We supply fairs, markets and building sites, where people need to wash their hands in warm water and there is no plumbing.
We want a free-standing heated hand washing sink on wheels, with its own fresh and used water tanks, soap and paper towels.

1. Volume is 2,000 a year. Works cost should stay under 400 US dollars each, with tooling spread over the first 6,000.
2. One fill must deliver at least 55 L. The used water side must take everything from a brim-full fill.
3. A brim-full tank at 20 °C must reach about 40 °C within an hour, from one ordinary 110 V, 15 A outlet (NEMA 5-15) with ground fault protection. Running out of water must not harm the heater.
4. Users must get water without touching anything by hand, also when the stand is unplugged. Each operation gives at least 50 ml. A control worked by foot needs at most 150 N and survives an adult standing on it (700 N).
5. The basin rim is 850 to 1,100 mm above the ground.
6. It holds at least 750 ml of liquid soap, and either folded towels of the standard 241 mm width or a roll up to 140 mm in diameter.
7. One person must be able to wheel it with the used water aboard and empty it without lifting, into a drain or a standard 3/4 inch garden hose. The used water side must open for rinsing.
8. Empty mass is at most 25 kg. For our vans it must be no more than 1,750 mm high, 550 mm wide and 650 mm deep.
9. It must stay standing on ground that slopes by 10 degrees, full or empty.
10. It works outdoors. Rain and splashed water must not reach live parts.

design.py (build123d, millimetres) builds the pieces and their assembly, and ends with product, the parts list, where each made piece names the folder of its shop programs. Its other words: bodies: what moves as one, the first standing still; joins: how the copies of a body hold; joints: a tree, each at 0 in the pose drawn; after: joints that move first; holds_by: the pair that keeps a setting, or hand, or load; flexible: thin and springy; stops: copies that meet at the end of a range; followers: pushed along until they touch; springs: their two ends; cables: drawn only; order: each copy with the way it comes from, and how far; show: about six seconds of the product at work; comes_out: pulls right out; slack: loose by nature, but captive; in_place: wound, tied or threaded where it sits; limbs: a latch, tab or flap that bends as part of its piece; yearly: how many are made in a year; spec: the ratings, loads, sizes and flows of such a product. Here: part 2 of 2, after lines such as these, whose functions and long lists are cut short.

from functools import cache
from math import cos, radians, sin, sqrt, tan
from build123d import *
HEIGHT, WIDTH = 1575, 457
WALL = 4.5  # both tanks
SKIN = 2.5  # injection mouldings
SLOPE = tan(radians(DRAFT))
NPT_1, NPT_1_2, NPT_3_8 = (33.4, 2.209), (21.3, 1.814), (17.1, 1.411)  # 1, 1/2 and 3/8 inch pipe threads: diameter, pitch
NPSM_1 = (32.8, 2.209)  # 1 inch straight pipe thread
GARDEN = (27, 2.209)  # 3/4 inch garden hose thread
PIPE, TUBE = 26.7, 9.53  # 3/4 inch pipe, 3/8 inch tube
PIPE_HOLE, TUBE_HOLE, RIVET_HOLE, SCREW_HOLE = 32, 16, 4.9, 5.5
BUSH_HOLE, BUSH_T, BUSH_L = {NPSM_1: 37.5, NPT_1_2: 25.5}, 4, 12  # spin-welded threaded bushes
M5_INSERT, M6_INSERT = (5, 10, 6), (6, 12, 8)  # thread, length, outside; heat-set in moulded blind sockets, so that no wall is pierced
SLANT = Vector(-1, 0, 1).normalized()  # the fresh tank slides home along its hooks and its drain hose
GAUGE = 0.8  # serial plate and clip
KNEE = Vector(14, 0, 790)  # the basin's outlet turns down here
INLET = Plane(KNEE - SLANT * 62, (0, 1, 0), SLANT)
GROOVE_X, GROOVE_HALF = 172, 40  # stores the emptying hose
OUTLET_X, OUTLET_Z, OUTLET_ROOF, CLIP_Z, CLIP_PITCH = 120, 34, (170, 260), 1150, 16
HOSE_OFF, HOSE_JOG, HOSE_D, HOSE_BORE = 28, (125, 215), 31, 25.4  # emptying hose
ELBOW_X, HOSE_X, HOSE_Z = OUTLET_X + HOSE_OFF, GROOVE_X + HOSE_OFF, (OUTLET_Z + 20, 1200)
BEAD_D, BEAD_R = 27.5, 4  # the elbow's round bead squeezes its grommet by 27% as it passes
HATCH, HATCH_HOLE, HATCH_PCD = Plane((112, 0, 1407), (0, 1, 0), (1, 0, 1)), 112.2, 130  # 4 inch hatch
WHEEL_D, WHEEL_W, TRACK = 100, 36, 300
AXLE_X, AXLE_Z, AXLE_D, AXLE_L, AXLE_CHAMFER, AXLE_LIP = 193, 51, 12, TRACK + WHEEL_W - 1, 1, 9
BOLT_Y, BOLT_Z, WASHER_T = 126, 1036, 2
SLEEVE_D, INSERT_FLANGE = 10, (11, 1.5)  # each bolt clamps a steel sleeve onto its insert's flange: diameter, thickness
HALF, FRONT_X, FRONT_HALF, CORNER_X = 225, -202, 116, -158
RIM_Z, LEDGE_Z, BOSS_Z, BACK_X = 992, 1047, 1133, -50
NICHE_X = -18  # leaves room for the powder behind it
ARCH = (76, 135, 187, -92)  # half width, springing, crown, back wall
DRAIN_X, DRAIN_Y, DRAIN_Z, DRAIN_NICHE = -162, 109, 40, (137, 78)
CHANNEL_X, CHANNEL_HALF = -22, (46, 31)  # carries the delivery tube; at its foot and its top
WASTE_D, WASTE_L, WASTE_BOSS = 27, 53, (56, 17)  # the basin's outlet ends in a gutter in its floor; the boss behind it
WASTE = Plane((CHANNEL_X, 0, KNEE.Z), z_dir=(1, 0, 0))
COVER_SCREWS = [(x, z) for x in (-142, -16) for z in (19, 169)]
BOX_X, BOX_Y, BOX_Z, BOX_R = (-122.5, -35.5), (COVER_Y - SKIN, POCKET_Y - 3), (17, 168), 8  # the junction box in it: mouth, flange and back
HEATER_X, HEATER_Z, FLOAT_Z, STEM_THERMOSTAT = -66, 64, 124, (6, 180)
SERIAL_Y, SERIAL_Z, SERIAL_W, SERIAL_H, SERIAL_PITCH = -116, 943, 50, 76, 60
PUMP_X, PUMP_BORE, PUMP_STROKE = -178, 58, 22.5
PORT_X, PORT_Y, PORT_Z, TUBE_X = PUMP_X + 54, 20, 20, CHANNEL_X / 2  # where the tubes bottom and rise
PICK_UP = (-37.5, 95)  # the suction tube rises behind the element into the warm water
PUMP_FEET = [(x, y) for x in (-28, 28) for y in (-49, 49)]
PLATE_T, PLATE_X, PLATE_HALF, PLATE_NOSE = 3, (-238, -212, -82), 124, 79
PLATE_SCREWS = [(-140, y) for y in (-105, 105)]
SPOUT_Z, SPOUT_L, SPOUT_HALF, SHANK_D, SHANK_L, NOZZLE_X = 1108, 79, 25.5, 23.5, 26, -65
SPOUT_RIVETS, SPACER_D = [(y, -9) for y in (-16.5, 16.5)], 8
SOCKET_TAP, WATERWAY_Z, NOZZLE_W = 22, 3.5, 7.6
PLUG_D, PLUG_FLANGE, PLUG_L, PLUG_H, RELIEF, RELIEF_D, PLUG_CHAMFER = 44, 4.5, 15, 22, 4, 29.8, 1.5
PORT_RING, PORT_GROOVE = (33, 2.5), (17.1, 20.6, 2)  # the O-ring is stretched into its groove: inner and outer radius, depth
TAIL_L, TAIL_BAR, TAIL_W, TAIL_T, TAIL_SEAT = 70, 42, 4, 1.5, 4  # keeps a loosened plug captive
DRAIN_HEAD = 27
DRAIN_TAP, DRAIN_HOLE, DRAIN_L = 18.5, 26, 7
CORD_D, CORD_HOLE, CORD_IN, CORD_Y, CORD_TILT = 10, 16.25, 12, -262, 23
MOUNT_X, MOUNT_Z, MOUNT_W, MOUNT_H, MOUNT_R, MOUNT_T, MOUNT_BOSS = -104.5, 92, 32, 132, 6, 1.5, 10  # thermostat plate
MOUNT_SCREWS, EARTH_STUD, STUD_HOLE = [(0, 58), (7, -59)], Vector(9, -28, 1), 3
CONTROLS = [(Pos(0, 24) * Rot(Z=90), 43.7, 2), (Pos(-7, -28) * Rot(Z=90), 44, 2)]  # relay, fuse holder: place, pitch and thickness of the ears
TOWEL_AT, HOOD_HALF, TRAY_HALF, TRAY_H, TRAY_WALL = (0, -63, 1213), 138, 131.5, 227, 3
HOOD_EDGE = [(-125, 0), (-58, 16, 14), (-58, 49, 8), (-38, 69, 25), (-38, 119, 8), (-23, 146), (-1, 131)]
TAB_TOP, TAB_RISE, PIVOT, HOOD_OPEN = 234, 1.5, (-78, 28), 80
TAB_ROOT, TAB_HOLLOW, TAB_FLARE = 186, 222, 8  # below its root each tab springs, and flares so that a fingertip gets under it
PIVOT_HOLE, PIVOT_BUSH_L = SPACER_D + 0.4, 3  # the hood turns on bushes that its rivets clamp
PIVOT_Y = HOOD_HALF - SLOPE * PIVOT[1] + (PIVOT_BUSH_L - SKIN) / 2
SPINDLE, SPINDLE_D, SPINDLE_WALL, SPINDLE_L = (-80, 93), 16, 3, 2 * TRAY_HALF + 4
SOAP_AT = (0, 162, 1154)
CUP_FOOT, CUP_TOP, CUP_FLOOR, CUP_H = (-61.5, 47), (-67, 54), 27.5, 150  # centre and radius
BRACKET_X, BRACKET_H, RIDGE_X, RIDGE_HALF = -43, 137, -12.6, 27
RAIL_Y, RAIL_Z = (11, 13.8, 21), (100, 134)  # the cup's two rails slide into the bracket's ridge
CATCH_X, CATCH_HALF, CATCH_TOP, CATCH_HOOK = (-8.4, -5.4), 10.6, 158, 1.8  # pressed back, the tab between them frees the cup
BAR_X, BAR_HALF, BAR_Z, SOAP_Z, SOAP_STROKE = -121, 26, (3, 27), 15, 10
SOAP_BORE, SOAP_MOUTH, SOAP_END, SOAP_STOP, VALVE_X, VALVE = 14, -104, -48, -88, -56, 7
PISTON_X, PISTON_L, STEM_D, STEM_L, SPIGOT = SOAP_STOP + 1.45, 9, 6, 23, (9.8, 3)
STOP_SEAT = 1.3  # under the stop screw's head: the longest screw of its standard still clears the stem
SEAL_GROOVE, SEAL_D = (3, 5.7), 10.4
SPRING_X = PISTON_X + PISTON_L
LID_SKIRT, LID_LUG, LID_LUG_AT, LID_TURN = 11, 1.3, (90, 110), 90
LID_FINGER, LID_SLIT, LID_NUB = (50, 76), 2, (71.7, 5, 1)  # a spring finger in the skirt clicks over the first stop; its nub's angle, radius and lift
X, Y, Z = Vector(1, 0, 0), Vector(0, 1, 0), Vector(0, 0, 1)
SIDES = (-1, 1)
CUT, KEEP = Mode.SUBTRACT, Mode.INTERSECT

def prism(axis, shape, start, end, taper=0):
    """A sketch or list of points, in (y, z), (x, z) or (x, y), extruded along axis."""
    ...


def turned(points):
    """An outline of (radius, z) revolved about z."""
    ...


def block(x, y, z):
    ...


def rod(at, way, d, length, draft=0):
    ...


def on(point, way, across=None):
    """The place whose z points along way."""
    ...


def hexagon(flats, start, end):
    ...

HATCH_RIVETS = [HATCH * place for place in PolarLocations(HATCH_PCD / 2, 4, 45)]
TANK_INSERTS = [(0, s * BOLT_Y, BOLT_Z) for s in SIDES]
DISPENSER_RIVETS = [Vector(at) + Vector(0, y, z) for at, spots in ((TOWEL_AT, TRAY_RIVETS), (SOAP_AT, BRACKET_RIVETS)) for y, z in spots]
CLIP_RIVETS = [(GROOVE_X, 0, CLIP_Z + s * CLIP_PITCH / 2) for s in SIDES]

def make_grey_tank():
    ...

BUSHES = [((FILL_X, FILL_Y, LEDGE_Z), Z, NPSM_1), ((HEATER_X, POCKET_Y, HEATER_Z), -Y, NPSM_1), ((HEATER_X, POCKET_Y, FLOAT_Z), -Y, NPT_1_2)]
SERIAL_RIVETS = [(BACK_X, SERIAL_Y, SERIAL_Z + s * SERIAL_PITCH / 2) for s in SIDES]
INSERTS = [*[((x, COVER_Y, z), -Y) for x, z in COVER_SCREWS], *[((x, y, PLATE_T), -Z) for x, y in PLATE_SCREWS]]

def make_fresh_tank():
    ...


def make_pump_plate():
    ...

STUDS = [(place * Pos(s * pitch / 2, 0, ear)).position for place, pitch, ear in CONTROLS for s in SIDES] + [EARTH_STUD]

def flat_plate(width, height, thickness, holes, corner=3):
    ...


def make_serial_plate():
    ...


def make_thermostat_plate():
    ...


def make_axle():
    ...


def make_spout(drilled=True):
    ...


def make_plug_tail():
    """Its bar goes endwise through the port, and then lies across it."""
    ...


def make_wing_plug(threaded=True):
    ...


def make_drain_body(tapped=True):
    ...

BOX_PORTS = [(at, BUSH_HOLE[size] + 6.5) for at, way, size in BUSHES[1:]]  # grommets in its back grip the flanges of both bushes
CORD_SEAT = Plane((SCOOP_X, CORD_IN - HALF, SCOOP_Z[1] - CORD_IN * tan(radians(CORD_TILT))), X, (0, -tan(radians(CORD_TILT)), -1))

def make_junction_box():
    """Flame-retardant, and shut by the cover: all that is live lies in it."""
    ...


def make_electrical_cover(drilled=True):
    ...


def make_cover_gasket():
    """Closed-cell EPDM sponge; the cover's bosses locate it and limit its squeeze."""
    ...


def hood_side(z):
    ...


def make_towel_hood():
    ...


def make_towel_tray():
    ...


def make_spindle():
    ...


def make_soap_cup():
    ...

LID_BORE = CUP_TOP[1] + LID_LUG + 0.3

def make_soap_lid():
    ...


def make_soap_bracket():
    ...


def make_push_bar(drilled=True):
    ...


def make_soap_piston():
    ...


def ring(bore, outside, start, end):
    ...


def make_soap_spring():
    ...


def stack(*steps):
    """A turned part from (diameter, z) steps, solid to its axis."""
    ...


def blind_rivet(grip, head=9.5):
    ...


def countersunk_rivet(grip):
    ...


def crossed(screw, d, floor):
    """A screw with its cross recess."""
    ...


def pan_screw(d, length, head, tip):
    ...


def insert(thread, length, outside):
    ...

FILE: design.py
def make_tank_insert():
    flange, thick = INSERT_FLANGE
    return insert(*M6_INSERT) + insert(M6_INSERT[0], thick, flange)


def bush(size):
    r, pilot = size[0] / 2, BUSH_HOLE[size] / 2
    return turned([(r, BUSH_T), (pilot + 3.25, BUSH_T), (pilot + 3.25, 0), (pilot, 0), (pilot, -BUSH_L), (r, -BUSH_L)])


def lock_nut(d, flats, shoulder, height):
    return hexagon(flats, 0, shoulder) + rod((0, 0, 0), Z, 0.9 * flats, height) - rod((0, 0, 0), Z, d, height)

def o_ring(bore, cord):
    return Solid.make_torus((bore + cord) / 2, cord / 2)


def grommet(pipe, hole, flange, wall=WALL):
    """Its bore is smaller than the pipe that squeezes it against the hole."""
    return stack((hole - 1, -wall - 3), (hole + 1.6, -wall), (hole, -wall), (hole, 0), (flange, 0), (flange, 3, 1)) - rod((0, 0, -9), Z, pipe, 20)


def hose(points, d, bore, bend):
    with BuildPart() as tube:
        with BuildLine() as path:
            FilletPolyline(*points, radius=bend)
        with BuildSketch(Plane(points[0], z_dir=Vector(points[1]) - Vector(points[0]))):
            Circle(d / 2)
            Circle(bore / 2, mode=CUT)
        sweep(path=path.wire())
    return tube.part


def hose_clamp(d):
    return ring(d - 0.4, d + 1.2, -6, 6) + rod((d / 2 + 3.6, -9, 0), Y, 7, 18)


def make_pump_body():
    r, top = PUMP_BORE / 2, 58
    with BuildPart() as body:
        add(turned([(0, 0), (46, 0), (46, 12), (48, 14), (48, 25), (50, 27), (50, 31), (49, 32), (50, 33), (50, 54, 18), (r - 1, top + 2), (r - 1, top), (r, top),
                    (r, top - 10 - PUMP_STROKE), (r - 3, top - 10 - PUMP_STROKE), (r - 3, 5), (0, 5)]))
        for x, y in PUMP_FEET:
            with BuildSketch():
                SlotCenterPoint((0.9 * x, 0.9 * y), (x, y), 13)
                with Locations((x, y)):
                    Circle(RIVET_HOLE / 2, mode=CUT)
            extrude(amount=4)
        for s in SIDES:
            port = Vector(PORT_X - PUMP_X, s * PORT_Y, PORT_Z - PLATE_T)
            add(rod(port - X * 20, X, 16, 34))
            add([rod(port, X, TUBE - 0.05, 14), rod(port, -X, 6.5, port.X)], mode=CUT)
    return body.part


def make_pump_button():
    return stack((PUMP_BORE - 0.1, 48), (PUMP_BORE - 0.1, 58), (PUMP_BORE - 2.4, 58), (PUMP_BORE - 2.4, 64), (44, 79, 6))


def make_spout_elbow():
    x = TUBE_X - BACK_X - SHANK_L
    with BuildPart() as elbow:
        add([rod((-12, 0, 0), X, NPT_3_8[0], 16), block((3, x + 9), (-9, 9), (-9, 9)), rod((x, 0, 0), -Z, 17, 28)])
        add([rod((-12, 0, 0), X, 8, x + 15), rod((x, 0, 0), -Z, 6.5, 28), rod((x, 0, -13), -Z, TUBE - 0.05, 15)], mode=CUT)
    return elbow.part


def make_basin_boss():
    (flange, height), r = WASTE_BOSS, NPT_1[0] / 2
    return turned([(r, 0), (flange / 2, 0), (flange / 2, BUSH_T), (r + 5.5, BUSH_T), (r + 5.5, height), (r, height)])


def make_basin_fitting():
    """About its knee."""
    along = on((0, 0, 0), X)
    with BuildPart() as fitting:
        add([along * stack((NPT_1[0], -33), (NPT_1[0], 16, 15.5)), along * hexagon(35, -16, -8), rod((0, 0, 0), -SLANT, 19, 45)])
        add([along * stack((26, -33), (26, 12, 12)), rod((0, 0, 0), -SLANT, 15, 45)], mode=CUT)
    return fitting.part


def make_outlet_elbow():
    lip = HOSE_OFF + WALL + 3
    with BuildPart() as elbow:
        Sphere(15)
        add([on((0, 0, 0), -X) * stack((PIPE, 0), (PIPE, 44, 6), (PIPE - 3, 50, 1)), rod((0, 0, 0), Z, HOSE_BORE, 50)])  # 3/4 inch pipe, with a lead-in
        add(on((-lip - BEAD_R / 2, 0, 0), X) * o_ring(BEAD_D - 4 * BEAD_R, 2 * BEAD_R))  # the bead catches behind the grommet
        add([rod((9, 0, 0), -X, 17, 60), rod((0, 0, 0), Z, 16, 50)], mode=CUT)
    return elbow.part


def make_cord_grip():
    return stack((16, -8), (16, 0), (15.2, 0), (15.2, 5.5), (21, 5.5), (21, 20), (15.2, 25)) + hexagon(19, 0, 3.5) - rod((0, 0, -8), Z, CORD_D, 33)


def make_hose_end():
    return stack((HOSE_BORE, -30), (HOSE_BORE, 8), (GARDEN[0], 8), (GARDEN[0], 20)) + hexagon(32, 0, 8) - rod((0, 0, -30), Z, 19, 50)


def make_hose_clip():
    x, r = HOSE_OFF, HOSE_D / 2 - 0.2
    with BuildPart() as clip:
        with BuildSketch():
            for grow, mode in ((GAUGE, Mode.ADD), (0, CUT)):
                with Locations((x, 0)):
                    Circle(r + grow, mode=mode)
                with Locations((GAUGE - grow, 0)):
                    Rectangle(x, 16 + 2 * grow, align=(Align.MIN, Align.CENTER), mode=mode)
            with Locations((x + r, 0)):
                Rectangle(r, 26, mode=CUT)
        extrude(amount=14, both=True)
        add([rod((0, 0, s * CLIP_PITCH / 2), X, RIVET_HOLE, 1) for s in SIDES], mode=CUT)
    return clip.part


def make_hatch_ring():
    with BuildPart() as flange:
        add(turned([(51, -14), (HATCH_HOLE / 2 - 0.3, -14), (HATCH_HOLE / 2 - 0.3, 0), (73, 0), (73, SKIN), (51, SKIN)]))
        with PolarLocations(HATCH_PCD / 2, 4, 45):
            Hole(RIVET_HOLE / 2)
    return flange.part


def make_hatch_cap():
    cap = stack((102, -10), (102, SKIN), (118, SKIN), (116, 6)) - rod((0, 0, -7), Z, 88, 20)
    return cap + block((-48, 48), (-4, 4), (-7, 6)) - rod((0, 25, -10), Z, 3, 9)


def make_wheel():
    r, w = WHEEL_D / 2, WHEEL_W / 2
    side = [(AXLE_D / 2 + 0.15, w), (13, w), (14, 5), (35, 5), (36, w - 2), (r, w - 2, 7)]
    return turned(side + [(p[0], -p[1], *p[2:]) for p in reversed(side)])


def make_heater():
    (inner, outer, deep), (stem, length) = PORT_GROOVE, STEM_THERMOSTAT
    with BuildPart() as heater:
        add(stack((NPSM_1[0], -14), (NPSM_1[0], 0), (2 * inner, 0), (2 * inner, deep), (2 * outer, deep), (2 * outer, 0), (PLUG_D, 0), (PLUG_D, 4)))
        add(hexagon(38, 4, 12))
        for s in SIDES:
            add(hose([(-7, s * 6, -13), (-7, s * 6, -280), (7, s * 6, -280), (7, s * 6, -13)], 7, 3, 6.5))
        add([rod((u, v, 12), Z, 4, 10) for u, v in HEATER_POSTS])
        add(rod((0, 0, 0), -Z, stem + 2, length))  # the thermostat's well, in the water
        add(rod((0, 0, 12), -Z, stem, length + 2), mode=CUT)
    return heater.part


HEATER_POSTS = [(-11, -8), (11, -8), (0, -15)]  # live, neutral, earth
STAT_TABS, RELAY_TABS, FUSE_TABS = [(-8, 9, 36), (8, 9, 36)], [(u, v, 28) for u in (-9, 9) for v in (-7, 7)], [(-13, 7, 6), (13, 7, 6)]


def make_float_switch():
    return stack((16, -80, 2), (16, -12), (NPT_1_2[0], -12), (NPT_1_2[0], 2)) + hexagon(24, 2, 10)


def spades(tabs):
    return [block((u - 3.15, u + 3.15), (v - 0.4, v + 0.4), (z, z + 8)) for u, v, z in tabs]


def make_thermostat():
    """Its stem lies in the heater's well, and its head roofs the heater's posts."""
    stem, length = STEM_THERMOSTAT
    return block((-16, 16), (-4, 20), (12, 36)).fuse(rod((0, 0, 12), -Z, stem, length), *spades(STAT_TABS))


def control(body, tabs, place, pitch, ear):
    """A relay or fuse holder on its mounting ears, with spade terminals."""
    with BuildPart() as unit:
        add([flat_plate(pitch + 7, 10, ear, [(s * pitch / 2, 0, 3.4) for s in SIDES]), body, *spades(tabs)])
    return place * unit.part


def make_fuse():
    return on((0, 0, 11), X) * stack((6.3, -16), (6.3, -10), (5.8, -10), (5.8, 10), (6.3, 10), (6.3, 16))


def make_fuse_holder():
    with BuildPart() as holder:
        add(block((-18, 18), (-8, 8), (0, 6)))
        for s in SIDES:  # bronze spring clips, drawn as one with the base
            add([rod((s * 10.5, 0, 11), s * X, 7.3, 5), block((s * 10.5, s * 15.5), (-2, 2), (6, 9))])
        add([make_fuse(), block((-18, 18), (-2.5, 2.5), (11, 15))], mode=CUT)
    return control(holder.part, FUSE_TABS, *CONTROLS[1])


def make_mains_plug():
    with BuildPart() as plug:
        with BuildSketch(Plane.XY.offset(44)) as waist, Locations((4, 0)):
            RectangleRounded(32, 44, 6)
        extrude(amount=75)
        extrude(waist.sketch, -44, taper=4)
        fillet(plug.edges().group_by(Axis.Z)[-1] + plug.edges().group_by(Axis.Z)[0], 2.5)
        add(prism("y", [(18, 44), (37, 84, 3), (37, 115, 5), (18, 115)], -16, 16))
        add([block((37, 53), (s * 6.35 - 0.75, s * 6.35 + 0.75), (102, 108.35)) for s in SIDES] + [rod((37, 0, 93.3), X, 4.8, 19)])  # NEMA 5-15
    return plug.part

# ---- Places
TOWEL, SOAP = Pos(TOWEL_AT), Pos(SOAP_AT)
FILL, HEATER, FLOAT = (on(Vector(at) + way * BUSH_T, way, X) for at, way, size in BUSHES)
MOUNT, DRAIN = on((MOUNT_X, BOX_Y[1] - SKIN - MOUNT_BOSS, MOUNT_Z), -Y, X), on((DRAIN_X - DRAIN_HEAD, DRAIN_Y, DRAIN_Z), -X, Z)
MOUNT_FACE = MOUNT * Pos(Z=MOUNT_T)
PISTON, LID = SOAP * on((PISTON_X, 0, SOAP_Z), X), SOAP * Pos(CUP_TOP[0], 0, CUP_H)
HOSE_END, MAINS = Pos(HOSE_X, 0, HOSE_Z[1]), Pos(337, CORD_Y, 1369)
BARB, GLAND = on(KNEE, -SLANT, Y), Location(CORD_SEAT) * Pos(Z=-SKIN) * Rot(X=180)
BASIN_HOSE = (18, 192)  # from the knee: it ends 130 past the grommet
EMPTYING = [(ELBOW_X, 0, HOSE_Z[0]), (ELBOW_X, 0, HOSE_JOG[0]), (HOSE_X, 0, HOSE_JOG[1]), (HOSE_X, 0, HOSE_Z[1])]
SUCTION = [(PORT_X, PORT_Y, PORT_Z), (PICK_UP[0], PORT_Y, PORT_Z), (PICK_UP[0], PORT_Y, PICK_UP[1])]
DELIVERY = [(PORT_X, -PORT_Y, PORT_Z), (TUBE_X, -PORT_Y, PORT_Z), (TUBE_X, -PORT_Y, 600), (TUBE_X, -28, 740), (TUBE_X, -28, 840), (TUBE_X, 0, 1000), (TUBE_X, 0, SPOUT_Z - 13)]
PIVOTS = [TOWEL * on((PIVOT[0], s * PIVOT_Y, PIVOT[1]), s * Y) for s in SIDES]
PIVOT_GRIP = PIVOT_Y - (TRAY_HALF - TRAY_WALL - (PIVOT[0] + SKIN + 3.4) * SLOPE)

if __name__ == "__main__":
    wing_plug, wheel, big_ring, valve = make_wing_plug(), make_wheel(), o_ring(*PORT_RING), ring(2.5, VALVE + 0.1, 0, VALVE)
    rivet, short_rivet, tank_grommet = blind_rivet(SKIN + WALL), blind_rivet(GAUGE + WALL), grommet(PIPE - 0.9, PIPE_HOLE, 46)
    box_grommets = [on((0, 0, 0), Y) * grommet(d - 0.8, d + 5, d + 11, SKIN) for at, d in BOX_PORTS]
    assembly = Compound(children=[
        Location() * make_fresh_tank(),  # Fresh tank-1
        Location() * make_grey_tank(),  # Grey tank-1
        *[on((NICHE_X - WASHER_T, s * BOLT_Y, BOLT_Z), -X) * (hexagon(10, 0, 4) + rod((0, 0, 0), -Z, 6, 30)) for s in SIDES],  # Tank bolt
        *[on((NICHE_X, s * BOLT_Y, BOLT_Z), -X) * ring(6.6, 22, 0, WASHER_T) for s in SIDES],  # Washer
        *[on(at, -X) * ring(6.4, SLEEVE_D, 0, -NICHE_X) for at in TANK_INSERTS],  # Bolt sleeve
        *[on(at, -X) * make_tank_insert() for at in TANK_INSERTS],  # Tank insert
        *[on(at, way) * bush(size) for at, way, size in BUSHES[:2]],  # Large bush
        FLOAT * Pos(Z=-BUSH_T) * bush(NPT_1_2),  # Small bush-1
        *[place * wing_plug for place in (FILL, DRAIN)],  # Wing plug
        *[place * on((0, TAIL_T / 2, -PLUG_L), -Y, X) * make_plug_tail() for place in (FILL, DRAIN)],  # Plug tail
        *[place * Pos(Z=1) * big_ring for place in (FILL, DRAIN, HEATER)],  # Port O-ring
        DRAIN * make_drain_body(),  # Drain body-1
        *[place * tank_grommet for place in (Location(INLET), on((OUTLET_X, 0, OUTLET_Z), X))],  # Tank grommet
        Pos(BACK_X, 0, SPOUT_Z) * make_spout(),  # Spout-1
        *[on((BACK_X, y, SPOUT_Z + z), X) * ring(5, SPACER_D, 0, CHANNEL_X - BACK_X) for y, z in SPOUT_RIVETS],  # Spacer
        *[on((CHANNEL_X, y, SPOUT_Z + z), X) * blind_rivet(CHANNEL_X - BACK_X + 3.3, 12) for y, z in SPOUT_RIVETS],  # Spout rivet
        Pos(BACK_X + SHANK_L, 0, SPOUT_Z) * make_spout_elbow(),  # Spout elbow-1
        on((BACK_X, SERIAL_Y, SERIAL_Z), -X, Y) * make_serial_plate(),  # Serial plate-1
        *[on(Vector(at) - X * GAUGE, -X) * short_rivet for at in SERIAL_RIVETS],  # Sealed rivet
        Location() * make_pump_plate(),  # Pump plate-1
        *[on((x, y, 0), -Z) * crossed(stack((4.4, -12), (5, -11.4), (5, -2.7), (9.3, -0.55), (9.3, 0)), 5, -2) for x, y in PLATE_SCREWS],  # Plate screw
        Pos(PUMP_X, 0, PLATE_T) * make_pump_body(),  # Pump body-1
        Pos(PUMP_X, 0, PLATE_T) * make_pump_button(),  # Pump button-1
        *[on((PUMP_X + x, y, 0), -Z) * countersunk_rivet(PLATE_T + 4) for x, y in PUMP_FEET],  # Pump rivet
        on((ARCH[3], PORT_Y, PORT_Z), -X) * grommet(TUBE - 0.9, TUBE_HOLE, 22),  # Tube grommet-1
        Location() * hose(SUCTION, TUBE, 6.35, 35),  # Suction tube-1
        Location() * hose(DELIVERY, TUBE, 6.35, 35),  # Delivery tube-1
        Location(WASTE) * make_basin_boss(),  # Basin boss-1
        Pos(KNEE) * make_basin_fitting(),  # Basin fitting-1
        BARB * ring(19, PIPE, *BASIN_HOSE),  # Basin hose-1
        BARB * Pos(Z=32) * hose_clamp(PIPE),  # Basin clamp-1
        HEATER * make_heater(),  # Heater-1
        FLOAT * make_float_switch(),  # Float switch-1
        Location() * make_junction_box(),  # Junction box-1
        Pos(HEATER_X, BOX_Y[1], HEATER_Z) * box_grommets[0],  # Heater grommet-1
        Pos(HEATER_X, BOX_Y[1], FLOAT_Z) * box_grommets[1],  # Float grommet-1
        MOUNT * make_thermostat_plate(),  # Thermostat plate-1
        *[MOUNT_FACE * Pos(u, v) * pan_screw(4.2, 9.5, 3.1, 2.3) for u, v in MOUNT_SCREWS],  # Mounting screw
        *[MOUNT * Pos(at.X, at.Y) * rod((0, 0, 0), Z, 3, 10) for at in STUDS],  # Stud
        *[MOUNT_FACE * Pos(at) * lock_nut(3, 5.5, 2.4, 4) for at in STUDS],  # Stud nut
        MOUNT_FACE * Pos(EARTH_STUD) * ring(3.2, 6.5, -EARTH_STUD.Z, 0),  # Earth terminal-1
        HEATER * make_thermostat(),  # Thermostat-1
        MOUNT_FACE * control(block((-16, 16), (-13.5, 13.5), (0, 28)), RELAY_TABS, *CONTROLS[0]),  # Relay-1
        MOUNT_FACE * make_fuse_holder(),  # Fuse holder-1
        MOUNT_FACE * CONTROLS[1][0] * make_fuse(),  # Fuse-1
        Location() * make_electrical_cover(),  # Electrical cover-1
        on((0, BOX_Y[0], 0), -Y, X) * make_cover_gasket(),  # Cover gasket-1
        *[on(at, way) * insert(*M5_INSERT) for at, way in INSERTS],  # Insert
        *[on((x, 5 - HALF, z), -Y) * pan_screw(5, 25, 3.7, 0.6) for x, z in COVER_SCREWS],  # Cover screw
        GLAND * make_cord_grip(),  # Cord grip-1
        Location(CORD_SEAT) * (hexagon(20, 0, 4) - rod((0, 0, 0), Z, 16, 4)),  # Gland nut-1
        MAINS * make_mains_plug(),  # Mains plug-1
        Location(HATCH) * make_hatch_ring(),  # Hatch ring-1
        Location(HATCH) * make_hatch_cap(),  # Hatch cap-1
        *[place * Pos(Z=SKIN) * rivet for place in HATCH_RIVETS],  # Rivet
        Pos(ELBOW_X, 0, OUTLET_Z) * make_outlet_elbow(),  # Outlet elbow-1
        Location() * hose(EMPTYING, HOSE_D, HOSE_BORE, 90),  # Emptying hose-1
        *[Pos(x, 0, z) * Rot(Z=90) * hose_clamp(HOSE_D) for x, z in ((ELBOW_X, HOSE_Z[0] + 15), (HOSE_X, HOSE_Z[1] - 15))],  # Hose clamp
        HOSE_END * make_hose_end(),  # Hose end-1
        HOSE_END * ring(16, 26.6, 19.5, 22.5),  # Hose washer-1
        HOSE_END * (stack((33, 10), (33, 25, 1.5)) - rod((0, 0, 10), Z, GARDEN[0], 12.5)),  # Hose cap-1
        Pos(GROOVE_X, 0, CLIP_Z) * make_hose_clip(),  # Hose clip-1
        *[on(Vector(at) + X * GAUGE, X) * short_rivet for at in CLIP_RIVETS],  # Sealed rivet
        on((AXLE_X, 0, AXLE_Z), Y) * make_axle(),  # Axle-1
        *[on((AXLE_X, s * TRACK / 2, AXLE_Z), Y) * wheel for s in SIDES],  # Wheel
        TOWEL * make_towel_tray(),  # Towel tray-1
        TOWEL * make_towel_hood(),  # Towel hood-1
        *[place * ring(5, SPACER_D, -PIVOT_BUSH_L, 0) for place in PIVOTS],  # Pivot bush
        *[place * blind_rivet(PIVOT_GRIP, 15) for place in PIVOTS],  # Pivot rivet
        TOWEL * on((SPINDLE[0], 0, SPINDLE[1]), Y) * make_spindle(),  # Spindle-1
        *[on(at - X * SKIN, -X) * rivet for at in DISPENSER_RIVETS],  # Rivet
        SOAP * make_soap_bracket(),  # Soap bracket-1
        SOAP * make_soap_cup(),  # Soap cup-1
        LID * make_soap_lid(),  # Soap lid-1
        SOAP * make_push_bar(),  # Push bar-1
        PISTON * make_soap_piston(),  # Soap piston-1
        PISTON * Pos(Z=sum(SEAL_GROOVE) / 2) * o_ring(10.5, 2),  # Piston O-ring-1
        PISTON * Pos(Z=PISTON_L) * make_soap_spring(),  # Soap spring-1
        *[SOAP * Pos(VALVE_X, 0, z) * valve for z in (0, CUP_FLOOR + SKIN - VALVE)],  # Soap valve
        SOAP * on((SOAP_STOP, 0, STOP_SEAT), -Z) * pan_screw(2.9, 9.5, 2.4, 2.3),  # Stop screw-1
    ])


def made(folder, material, finish):
    return {"folder": folder, "material": material, "finish": finish}


def bought(name, material, finish, **more):
    return {"bought": name, "material": material, "finish": finish, **more}


def thread(size, start, end, male=True):
    return [{"male": male, "d": size[0], "pitch": size[1], "from": list(start), "to": list(end)}]


def copies(name, *numbers):
    return [f"{name}-{n}" for n in numbers]


def point(place, *local):
    return list((place * Pos(*local)).position)


def put(names, way, travel, **more):
    return {"put": [names] if isinstance(names, str) else names, "from": list(way), "travel": travel, **more}


def wire(colour, start, end):
    """A core from one terminal to another, looped toward the cover."""
    loop = [(start[0] + end[0]) / 2, -192, (start[2] + end[2]) / 2]
    return {"d": 3, "finish": f"{colour} plastic", "through": [["stand", start, [0, 1, 0] if start == CORD_END else [0, -1, 0]], ["stand", loop], ["stand", end, [0, 1, 0]]]}


BODY, TRIM, STEEL, RUBBER = "#d5d8d6 plastic", "#70777c plastic", "stainless steel 304", "rubber EPDM"
PUMP, DECK = "foot pump, 59 ml a stroke, with return spring and check valves", "4 inch screw-in deck hatch, vented"
CORD_END = list(CORD_SEAT.from_local_coords((0, 0, -29)))
LIVE, NEUTRAL, EARTH = (point(HEATER, u, v, 22) for u, v in HEATER_POSTS)
(STAT_IN, STAT_OUT), (RELAY_OUT, RELAY_IN, COIL_OUT, COIL_IN), (FUSE_IN, FUSE_OUT) = (
    [point(place, u, v, z + 8) for u, v, z in tabs] for place, tabs in zip((HEATER, *[MOUNT_FACE * c[0] for c in CONTROLS]), (STAT_TABS, RELAY_TABS, FUSE_TABS)))
CORD = [(-59, -236, 78), (-30, CORD_Y, 57), (137, CORD_Y, 55), (204, CORD_Y, 81), (267, CORD_Y, 162), (292, CORD_Y, 324), (329, CORD_Y, 642),
        (315, CORD_Y, 836), (322, CORD_Y, 1045), (335, CORD_Y, 1203)]
HINGE = point(TOWEL, PIVOT[0], 0, PIVOT[1])
TETHER = [(0, 0, 6), (10, -50, 16), (60, -70, 12), (100, -30, 4), (90, 25, 6)]
BUSH_COPIES, STUD_NUMBERS = ["Large bush-1", "Large bush-2", "Small bush-1"], range(1, len(STUDS) + 1)
UNLATCHED = {"right tab": 5.2, "left tab": 5.2}

product = {
    "name": "Portable heated hand wash stand",
    "yearly": 2000,
    "pieces": {
        "Fresh tank": made("fresh_tank", "HDPE", BODY),
        "Grey tank": made("grey_tank", "HDPE", BODY),
        "Electrical cover": made("electrical_cover", "PP V0", BODY),
        "Junction box": made("junction_box", "PP V0", TRIM),
        "Cover gasket": made("cover_gasket", "foam", "black rubber"),
        "Spout": made("spout", "PP", TRIM) | {"threads": thread(NPT_3_8, (SHANK_L, 0, 0), (SHANK_L - SOCKET_TAP, 0, 0), False)},
        "Wing plug": made("wing_plug", "PP", TRIM) | {"threads": thread(NPSM_1, (0, 0, -RELIEF), (0, 0, -PLUG_L))},
        "Plug tail": made("plug_tail", "PP", TRIM) | {"flexible": True},
        "Drain body": made("drain_body", "HDPE", TRIM) | {"threads": thread(NPSM_1, (0, 0, 0), (0, 0, -DRAIN_TAP), False)},
        "Towel tray": made("towel_tray", "PP", TRIM),
        "Towel hood": made("towel_hood", "PP", BODY),
        "Spindle": made("spindle", "PVC", TRIM),
        "Soap bracket": made("soap_bracket", "PP", BODY),
        "Soap cup": made("soap_cup", "PP", BODY),
        "Soap lid": made("soap_lid", "PP", BODY),
        "Push bar": made("push_bar", "PP", TRIM),
        "Soap piston": made("soap_piston", "acetal (POM)", "white plastic"),
        "Soap spring": made("soap_spring", STEEL, STEEL),
        "Pump plate": made("pump_plate", "aluminium 5052-H32", "aluminium"),
        "Thermostat plate": made("thermostat_plate", "aluminium 5052-H32", "aluminium"),
        "Serial plate": made("serial_plate", "aluminium 5052-H32", "aluminium"),  # etched with the ratings and "Do not use in standing water"
        "Axle": made("axle", "steel C45", "zinc steel"),
        "Pump body": bought(PUMP, "acetal (POM)", "#33373a plastic", grams=260),
        "Pump button": bought(PUMP, "acetal (POM)", "#33373a plastic", grams=60),
        "Heater": bought("immersion heater 110 V 1400 W, 1 inch NPSM, with thermostat well, thermal cut-out and earth stud", STEEL, STEEL, grams=360, threads=thread(NPSM_1, (0, 0, 0), (0, 0, -14))),
        "Float switch": bought("side-entry reed float switch 110 V 0.5 A, 1/2 NPT", "PP", "white plastic", threads=thread(NPT_1_2, (0, 0, 2), (0, 0, -12))),
        "Thermostat": bought("stem thermostat 7 inch, set to open at 43 C, 110 V 20 A", "bakelite", "black plastic", grams=60),
        "Relay": bought("flange relay, coil 110 V, contact 20 A", "PC V0", "black plastic", grams=40),
        "Fuse holder": bought("chassis fuse holder 6.3 x 32, 250 V 30 A, with spring clips", "PC V0", "black plastic", grams=10),
        "Fuse": bought("fuse 6.3 x 32, 250 V 20 A", "glass", "clear", grams=2),
        "Earth terminal": bought("crimp ring terminal M3", "copper", "tin"),
        "Mains plug": bought("ground fault plug NEMA 5-15, 110 V 15 A, trips at 5 mA, with cord", "PC V0", "black plastic", grams=180),
        "Cord grip": bought("cable gland M16 x 1.5, IP68, clamps a 10 mm cord", "PA6", "black plastic", threads=thread((16, 1.5), (0, 0, 0), (0, 0, -8))),
        "Gland nut": bought("gland lock nut M16 x 1.5", "PA6", "black plastic", threads=thread((16, 1.5), (0, 0, 0), (0, 0, 4), False)),
        "Wheel": bought("wheel 100 x 36, 12 bore, rubber tread", "PP", "black rubber", grams=190),
        "Hatch ring": bought(DECK, "PP", TRIM, threads=thread((102, 4), (0, 0, SKIN), (0, 0, -14), False)),
        "Hatch cap": bought(DECK, "PP", TRIM, threads=thread((102, 4), (0, 0, SKIN), (0, 0, -10))),
        "Spout elbow": bought("push-fit elbow 3/8 tube x 3/8 NPT", "PP", "white plastic", threads=thread(NPT_3_8, (3, 0, 0), (-12, 0, 0))),
        "Basin fitting": bought("45 degree hose barb 3/4 x 1 NPT", "PP", TRIM, threads=thread(NPT_1, (-16, 0, 0), (-33, 0, 0))),
        "Basin boss": bought("raised spin-weld boss 1 NPT", "HDPE", BODY, threads=thread(NPT_1, (0, 0, WASTE_BOSS[1]), (0, 0, 0), False)),
        "Outlet elbow": bought("elbow, 1 inch hose barb x beaded 3/4 inch pipe spigot", "PP", TRIM),
        "Hose end": bought("hose barb 1 inch x 3/4 garden hose thread", "PP", TRIM, threads=thread(GARDEN, (0, 0, 8), (0, 0, 20))),
        "Hose cap": bought("garden hose cap 3/4", "PP", TRIM, threads=thread(GARDEN, (0, 0, 10), (0, 0, 20), False)),
        "Hose washer": bought("garden hose washer 3/4", RUBBER, "black rubber"),
        "Suction tube": bought("tubing 3/8 x 1/4 inch, food grade, bent warm", "LDPE", "white plastic", flexible=True),
        "Delivery tube": bought("tubing 3/8 x 1/4 inch, food grade, by the metre", "LDPE", "white plastic", flexible=True),
        "Basin hose": bought("braided hose 3/4 inch bore", "TPE", "black rubber", tube=PIPE),
        "Emptying hose": bought("soft hose 1 inch bore", "TPE", "black rubber", tube=HOSE_D),
        "Basin clamp": bought("worm drive hose clamp size 12", STEEL, STEEL),
        "Hose clamp": bought("worm drive hose clamp size 16", STEEL, STEEL),
        "Hose clip": bought("spring tool clip 32 mm", "stainless spring steel 301", STEEL, flexible=True),

        "Tank grommet": bought("tank grommet for 3/4 inch pipe", RUBBER, "black rubber"),

        "Tube grommet": bought("tank grommet for 3/8 inch tube", RUBBER, "black rubber"),
        **{name: bought(f"open grommet, {d:g} bore, for a 2.5 wall", RUBBER, "black rubber") for name, (at, d) in zip(("Heater grommet", "Float grommet"), BOX_PORTS)},
        "Soap valve": bought("barbed cartridge check valve 7 mm, opens at 0.05 bar", "acetal (POM)", "white plastic"),
        "Port O-ring": bought("ORING 33x2.5", RUBBER, "black rubber"),
        "Piston O-ring": bought("ORING 10.5x2", RUBBER, "black rubber"),
        **{name: bought(size, "aluminium 5052-H32", "aluminium", set=True) for name, size in {
            "Rivet": "blind rivet 4.8 x 12", "Sealed rivet": "closed-end blind rivet 4.8 x 10", "Spout rivet": "large flange blind rivet 4.8 x 40",
            "Pivot rivet": "large flange blind rivet 4.8 x 14", "Pump rivet": "countersunk blind rivet 4.8 x 12"}.items()},
        "Insert": bought("INSERT M5x10", "brass C360", "brass"),
        "Tank insert": bought("flanged heat-set insert M6 x 12, knurled, flange 11 x 1.5", "brass C360", "brass", threads=thread((6, 1), (0, 0, 0), (0, 0, -M6_INSERT[1]), False)),
        "Plate screw": bought("countersunk screw ISO 7046 M5 x 12", STEEL, STEEL, threads=thread((5, 0.8), (0, 0, -2.7), (0, 0, -12))),
        **{name: bought(f"spin-weld bush {inches}", "HDPE", BODY, threads=thread(size, (0, 0, BUSH_T), (0, 0, -BUSH_L), False))
           for name, inches, size in (("Large bush", "1 inch NPSM", NPSM_1), ("Small bush", "1/2 NPT", NPT_1_2))},
        **{name: bought(size, STEEL, STEEL) for name, size in {
            "Cover screw": "ISO7045 M5x25", "Mounting screw": "TAPPING 4.2x9.5", "Stop screw": "TAPPING 2.9x9.5", "Stud": "STUD M3x10", "Stud nut": "ISO10511 M3",
            "Tank bolt": "ISO4017 M6x30", "Washer": "extra large washer ISO 7094 M6", "Bolt sleeve": "spacer sleeve 10 x 6.4 x 18", "Spacer": "spacer sleeve 8 x 5 x 28",
            "Pivot bush": "spacer sleeve 8 x 5 x 3"}.items()}},
    "bodies": {
        "stand": [], "button": ["Pump button-1"], "hood": ["Towel hood-1"], "bar": ["Push bar-1", "Soap piston-1", "Piston O-ring-1"], "lid": ["Soap lid-1"],
        "fill plug": ["Wing plug-1", "Port O-ring-1", "Plug tail-1"], "drain plug": ["Wing plug-2", "Port O-ring-2", "Plug tail-2"], "hatch cap": ["Hatch cap-1"],
        "hose cap": ["Hose cap-1", "Hose washer-1"], "plug": ["Mains plug-1"], "right wheel": ["Wheel-1"], "left wheel": ["Wheel-2"]},
    "joins": [
        *[[c, "Grey tank-1", "stake"] for c in copies("Rivet", *range(1, 12))],  # blind rivets, upset behind its wall
        *[[c, "Fresh tank-1", "weld"] for c in (*BUSH_COPIES, "Drain body-1", "Basin boss-1")],  # spin-welded
        *[[c, "Fresh tank-1", "press"] for c in copies("Insert", *range(1, 7))], *[[c, "Grey tank-1", "press"] for c in copies("Tank insert", 1, 2)],  # hot, on their knurls
        *[join for c, seat in (("Heater grommet-1", "Large bush-2"), ("Float grommet-1", "Small bush-1")) for join in ([c, "Junction box-1", "snap"], [c, seat, "press"])],
        *[[f"Plug tail-{n}", f"Wing plug-{n}", "weld"] for n in (1, 2)],  # ultrasonically, in its slot
        ["Tube grommet-1", "Fresh tank-1", "snap"], *[[c, "Grey tank-1", "snap"] for c in copies("Tank grommet", 1, 2)],
        ["Basin hose-1", "Tank grommet-1", "press"], ["Outlet elbow-1", "Tank grommet-2", "press"], ["Suction tube-1", "Tube grommet-1", "press"],
        ["Suction tube-1", "Pump body-1", "press"], ["Delivery tube-1", "Pump body-1", "press"], ["Delivery tube-1", "Spout elbow-1", "press"],  # push-fit collets with O-rings
        ["Basin hose-1", "Basin fitting-1", "press"], ["Emptying hose-1", "Outlet elbow-1", "press"], ["Emptying hose-1", "Hose end-1", "press"],  # stretched over barbs
        ["Basin clamp-1", "Basin hose-1", "clamp"], *[[c, "Emptying hose-1", "clamp"] for c in (*copies("Hose clamp", 1, 2), "Hose clip-1")],  # the hose is pulled from its clip to empty the tank
        *[[c, "Thermostat plate-1", "press"] for c in copies("Stud", *STUD_NUMBERS)], ["Fuse-1", "Fuse holder-1", "snap"], ["Thermostat-1", "Heater-1", "press"],
        ["Axle-1", "Grey tank-1", "snap"], ["Spindle-1", "Towel tray-1", "snap"], ["Soap cup-1", "Soap bracket-1", "snap"],
        ["Soap piston-1", "Push bar-1", "press"], *[[c, "Soap cup-1", "press"] for c in copies("Soap valve", 1, 2)]],  # on a knurl, and on barbs that are drawn plain
    "joints": [
        {"name": "pump", "type": "slide", "on": "stand", "moves": "button", "at": [PUMP_X, 0, 60], "axis": [0, 0, -1], "range": [0, PUMP_STROKE], "holds_by": ["Pump button-1", "Pump body-1"]},  # the pump's own spring returns it
        {"name": "soap", "type": "slide", "on": "stand", "moves": "bar", "at": point(PISTON), "axis": [1, 0, 0], "range": [0, SOAP_STROKE]},
        {"name": "hood", "type": "hinge", "on": "stand", "moves": "hood", "at": HINGE, "axis": [0, -1, 0], "range": [0, HOOD_OPEN], "after": UNLATCHED, "holds_by": "hand"},  # it swings freely: the latch lips keep it shut, and it lies open on its stop ribs
        {"name": "lid", "type": "hinge", "on": "stand", "moves": "lid", "at": point(LID), "axis": [0, 0, 1], "range": [0, LID_TURN], "holds_by": ["Soap lid-1", "Soap cup-1"]},  # a bayonet: it lifts off at the end of the turn
        {"name": "plug", "type": "ball", "on": "stand", "moves": "plug", "at": point(MAINS), "axis": [0, 0, 1], "slack": True},
        *[{"name": name, "type": "screw", "on": "stand", "moves": body, "at": point(place), "axis": list(place.z_axis.direction), "pitch": pitch, "range": [0, 360 * turns], "comes_out": True}
          for name, body, place, pitch, turns in (("fill", "fill plug", FILL, NPT_1[1], 8), ("drain", "drain plug", DRAIN, NPT_1[1], 8),
                                                  ("hatch", "hatch cap", Location(HATCH), 4, 4), ("empty", "hose cap", HOSE_END, GARDEN[1], 6))],
        *[{"name": f"{side} wheel", "type": "hinge", "on": "stand", "moves": f"{side} wheel", "at": [AXLE_X, s * TRACK / 2, AXLE_Z], "axis": [0, 1, 0]} for s, side in zip(SIDES, ("right", "left"))]],
    "limbs": [
        *[{"name": name, "of": "Towel hood-1", "box": [[HOOD_EDGE[-2][0] - 0.6, s * HOOD_HALF - 15, 120], [0, s * HOOD_HALF + 15, TAB_ROOT - 1]],
           "at": point(TOWEL, -12, s * hood_side(TAB_ROOT), TAB_ROOT - 1), "axis": [s, 0, 0], "range": [0, angle]} for s, (name, angle) in zip(SIDES, UNLATCHED.items())],
        *[{"name": f"lid finger {n}", "of": "Soap lid-1", "box": [[s * 12.7, s * 43.8, -LID_SKIRT - 1], [s * 40, s * 60, 0.1]],
           "at": point(LID * Rot(Z=LID_FINGER[0]), s * (LID_BORE + 1), 0, -LID_SKIRT / 2), "axis": [0, 0, -1], "range": [0, 3.5]} for n, s in enumerate(SIDES, 1)],
        {"name": "soap catch", "of": "Soap bracket-1", "box": [[RIDGE_X + 1, -CATCH_HALF - 1, RAIL_Z[0] + 1], [-1, CATCH_HALF + 1, CATCH_TOP + 1]],
         "at": point(SOAP, sum(CATCH_X) / 2, 0, RAIL_Z[0] + 1), "axis": [0, 1, 0], "range": [0, 3.2]}],
    "followers": [{"joint": f"lid finger {n}", "between": ["Soap lid-1", "Soap cup-1"], "toward": -1} for n in (1, 2)],
    "stops": [
        *[{"joint": "pump", "at": at, "between": ["Pump button-1", "Pump body-1"]} for at in (0, PUMP_STROKE)],
        {"joint": "soap", "at": 0, "between": ["Soap piston-1", "Stop screw-1"]}, {"joint": "soap", "at": SOAP_STROKE, "between": ["Push bar-1", "Soap cup-1"]},
        {"joint": "hood", "at": HOOD_OPEN, "between": ["Towel hood-1", "Towel tray-1"]}, *[{"joint": "lid", "at": at, "between": ["Soap lid-1", "Soap cup-1"]} for at in (0, LID_TURN)]],
    "springs": [{"copy": "Soap spring-1", "from": ["bar", point(SOAP, SPRING_X, 0, SOAP_Z)], "to": ["stand", point(SOAP, SOAP_END, 0, SOAP_Z)]}],
    "cables": [
        {"d": CORD_D, "finish": "black rubber", "through": [["stand", CORD_END, list(CORD_SEAT.z_dir)], ["stand", list(CORD_SEAT.from_local_coords((0, 0, 8))), list(CORD_SEAT.z_dir)],
                                                            *[["stand", list(p)] for p in CORD], ["plug", point(MAINS), [0, 0, 1]]]},
        wire("black", CORD_END, FUSE_IN), wire("black", FUSE_OUT, RELAY_IN), wire("black", RELAY_OUT, STAT_IN), wire("black", STAT_OUT, LIVE), wire("white", CORD_END, NEUTRAL),
        wire("green", CORD_END, EARTH), wire("green", EARTH, point(MOUNT, EARTH_STUD.X, EARTH_STUD.Y, 10)),
        wire("red", RELAY_IN, point(FLOAT, -3, 0, 10)), wire("red", point(FLOAT, 3, 0, 10), COIL_IN), wire("white", COIL_OUT, NEUTRAL),
        {"d": 1.5, "finish": STEEL, "through": [*[["stand" if n else "hatch cap", point(Location(HATCH), *p)] for n, p in enumerate(TETHER)], ["stand", point(HATCH_RIVETS[0], 0, 0, 4)]]}],
    "order": [
        {"put": ["Grey tank-1"]}, put(copies("Tank insert", 1, 2), -X, 30), put("Tank grommet-1", INLET.z_dir, 80), put("Tank grommet-2", X, 130), put("Outlet elbow-1", X, 150),
        put("Hose clip-1", X, 70), put(copies("Sealed rivet", 3, 4), X, 70),
        {"group": "hose", "steps": [{"put": ["Emptying hose-1"]}, put("Hose clamp-1", -Z, 40), put("Hose clamp-2", Z, 40), put("Hose end-1", Z, 50)]},
        {"put": ["@hose"], "path": [[0, 0, 35], [130, 0, 0]]},
        {"group": "wheels", "steps": [{"put": ["Axle-1"]}, put("Wheel-1", -Y, 80), put("Wheel-2", Y, 80)]}, put("@wheels", X - Z, 90),
        {"group": "fresh", "steps": [
            {"put": ["Fresh tank-1"]}, put(copies("Insert", 1, 2, 3, 4), -Y, 40), put(copies("Insert", 5, 6), -Z, 40),
            put(BUSH_COPIES[0], Z, 30), put(BUSH_COPIES[1:], -Y, 110), put("Drain body-1", -X, 60), put("Basin boss-1", X, 90),
            put("Tube grommet-1", -X, 130), {"put": ["Suction tube-1"], "in_place": "threaded"},
            put("Spout-1", -X, 60), put(copies("Spacer", 1, 2), X, 60), put(copies("Spout rivet", 1, 2), X, 60), put("Spout elbow-1", X, 40),
            put("Serial plate-1", -X, 30), put(copies("Sealed rivet", 1, 2), -X, 30),
            put("Basin fitting-1", X, 100), put("Basin hose-1", -SLANT, 80), put("Basin clamp-1", -SLANT, 260),
            {"group": "pump", "steps": [{"put": ["Pump plate-1"]}, put(["Pump body-1", "Pump button-1"], Z, 30), put(copies("Pump rivet", 1, 2, 3, 4), -Z, 20)]},
            put("@pump", -X, 170), put(copies("Plate screw", 1, 2), -Z, 30), {"put": ["Delivery tube-1"], "in_place": "threaded"},
            {"group": "heater", "steps": [{"put": ["Heater-1"]}, put("Port O-ring-3", Y, 300)]}, put("@heater", -Y, 380), put("Float switch-1", -Y, 180),
            {"group": "controls", "steps": [
                {"put": ["Thermostat plate-1"]}, put(copies("Stud", *STUD_NUMBERS), Y, 20), put(["Relay-1", "Fuse holder-1", "Earth terminal-1"], -Y, 20),
                put(copies("Stud nut", *STUD_NUMBERS), -Y, 20)]},
            {"group": "box", "steps": [
                {"put": ["Junction box-1"]}, put(["Heater grommet-1", "Float grommet-1"], Y, 20), put("@controls", -Y, 80), put(copies("Mounting screw", 1, 2), -Y, 80)]},
            put("@box", -Y, 110), put("Thermostat-1", -Y, 280)]},
        put("@fresh", SLANT, 260),  # the soaped hose is started in its grommet by hand while the tanks are still 90 apart
        put(copies("Bolt sleeve", 1, 2), -X, 60), put(copies("Washer", 1, 2), -X, 60), put(copies("Tank bolt", 1, 2), -X, 80), put("Fuse-1", -Y, 100),
        {"group": "cover", "steps": [
            {"put": ["Electrical cover-1"]}, {"put": ["Cord grip-1"], "path": [list(CORD_SEAT.z_dir * -9), [0, 60, 0]]}, put("Gland nut-1", CORD_SEAT.z_dir, 70), put("Cover gasket-1", Y, 60)]},
        put("@cover", -Y, 100), put(copies("Cover screw", 1, 2, 3, 4), -Y, 50), put("Mains plug-1", -Y, 40),
        put("Hatch ring-1", HATCH.z_dir, 40), put(copies("Rivet", 1, 2, 3, 4), HATCH.z_dir, 30), put("Hatch cap-1", HATCH.z_dir, 40),
        {"group": "cap", "steps": [{"put": ["Hose cap-1"]}, put("Hose washer-1", -Z, 20)]}, put("@cap", Z, 30),
        *[step for n, way in ((1, Z), (2, -X)) for step in (
            {"group": f"plug {n}", "steps": [{"put": [f"Wing plug-{n}"]}, put(f"Port O-ring-{n}", -way, 20), put(f"Plug tail-{n}", -way, 20)]}, put(f"@plug {n}", way, 110))],
        put(["Towel tray-1", "Soap bracket-1"], -X, 40), put(copies("Rivet", *range(5, 12)), -X, 170), put("Spindle-1", Z, 70),
        {"put": ["Towel hood-1"], "path": [[0, 0, 270]]}, *[put(f"{name}-{n}", s * Y, 25) for name in ("Pivot bush", "Pivot rivet") for s, n in zip(SIDES, (1, 2))],
        {"group": "soap", "steps": [
            {"put": ["Soap cup-1"]}, put("Soap valve-1", -Z, 20), put("Soap valve-2", Z, 140), put("Soap spring-1", -X, 70),
            {"group": "plunger", "steps": [{"put": ["Soap piston-1"]}, put("Piston O-ring-1", X, 20), put("Push bar-1", -X, 40)]},
            put("@plunger", -X, 50), put("Stop screw-1", -Z, 20)]},
        {"put": ["@soap"], "path": [[0, 0, 150], [-40, 0, 0]]},
        put("Soap lid-1", Z, 30, turn={"at": point(LID), "axis": [0, 0, 1], "angle": LID_TURN})],
    "show": [
        {"move": {"soap": SOAP_STROKE}, "seconds": 0.4}, {"move": {"soap": 0}, "seconds": 0.3},
        *[{"move": {"pump": at}, "seconds": 0.4} for at in (PUMP_STROKE, 0, PUMP_STROKE, 0)],
        {"move": UNLATCHED, "seconds": 0.2}, {"move": {"hood": HOOD_OPEN, "fill": 2880}, "seconds": 1.6},
        {"move": {"hood": 0, "fill": 0}, "seconds": 1.6}, {"move": dict.fromkeys(UNLATCHED, 0), "seconds": 0.2}],
    "spec": {
        "size": [None, None, HEIGHT], "grams": 22400, "volts": 110, "watts": 1400, "hot": {"Heater-1": 90, "Heater grommet-1": 45},
        "work": [{"drive": "pump", "by": "foot", "out": "pump", "travel": PUMP_STROKE}, {"drive": "soap", "by": "hand", "out": "soap", "travel": SOAP_STROKE}],
        "loads": [{"on": "Fresh tank-1", "newtons": 580}, {"joint": "pump", "newtons": 700}],
        "flows": [
            {"of": "water", "in": [PICK_UP[0], PORT_Y, PICK_UP[1] - 3], "out": [BACK_X + NOZZLE_X, 0, SPOUT_Z - 8], "bore": 6},
            {"of": "water", "in": [BACK_X - 120, 0, RIM_Z - 10], "out": point(BARB, 0, 0, BASIN_HOSE[1] - 2), "bore": 14},
            {"of": "water", "in": [ELBOW_X - 48, 0, OUTLET_Z], "out": point(HOSE_END, 0, 0, 18), "bore": 15}]},
}
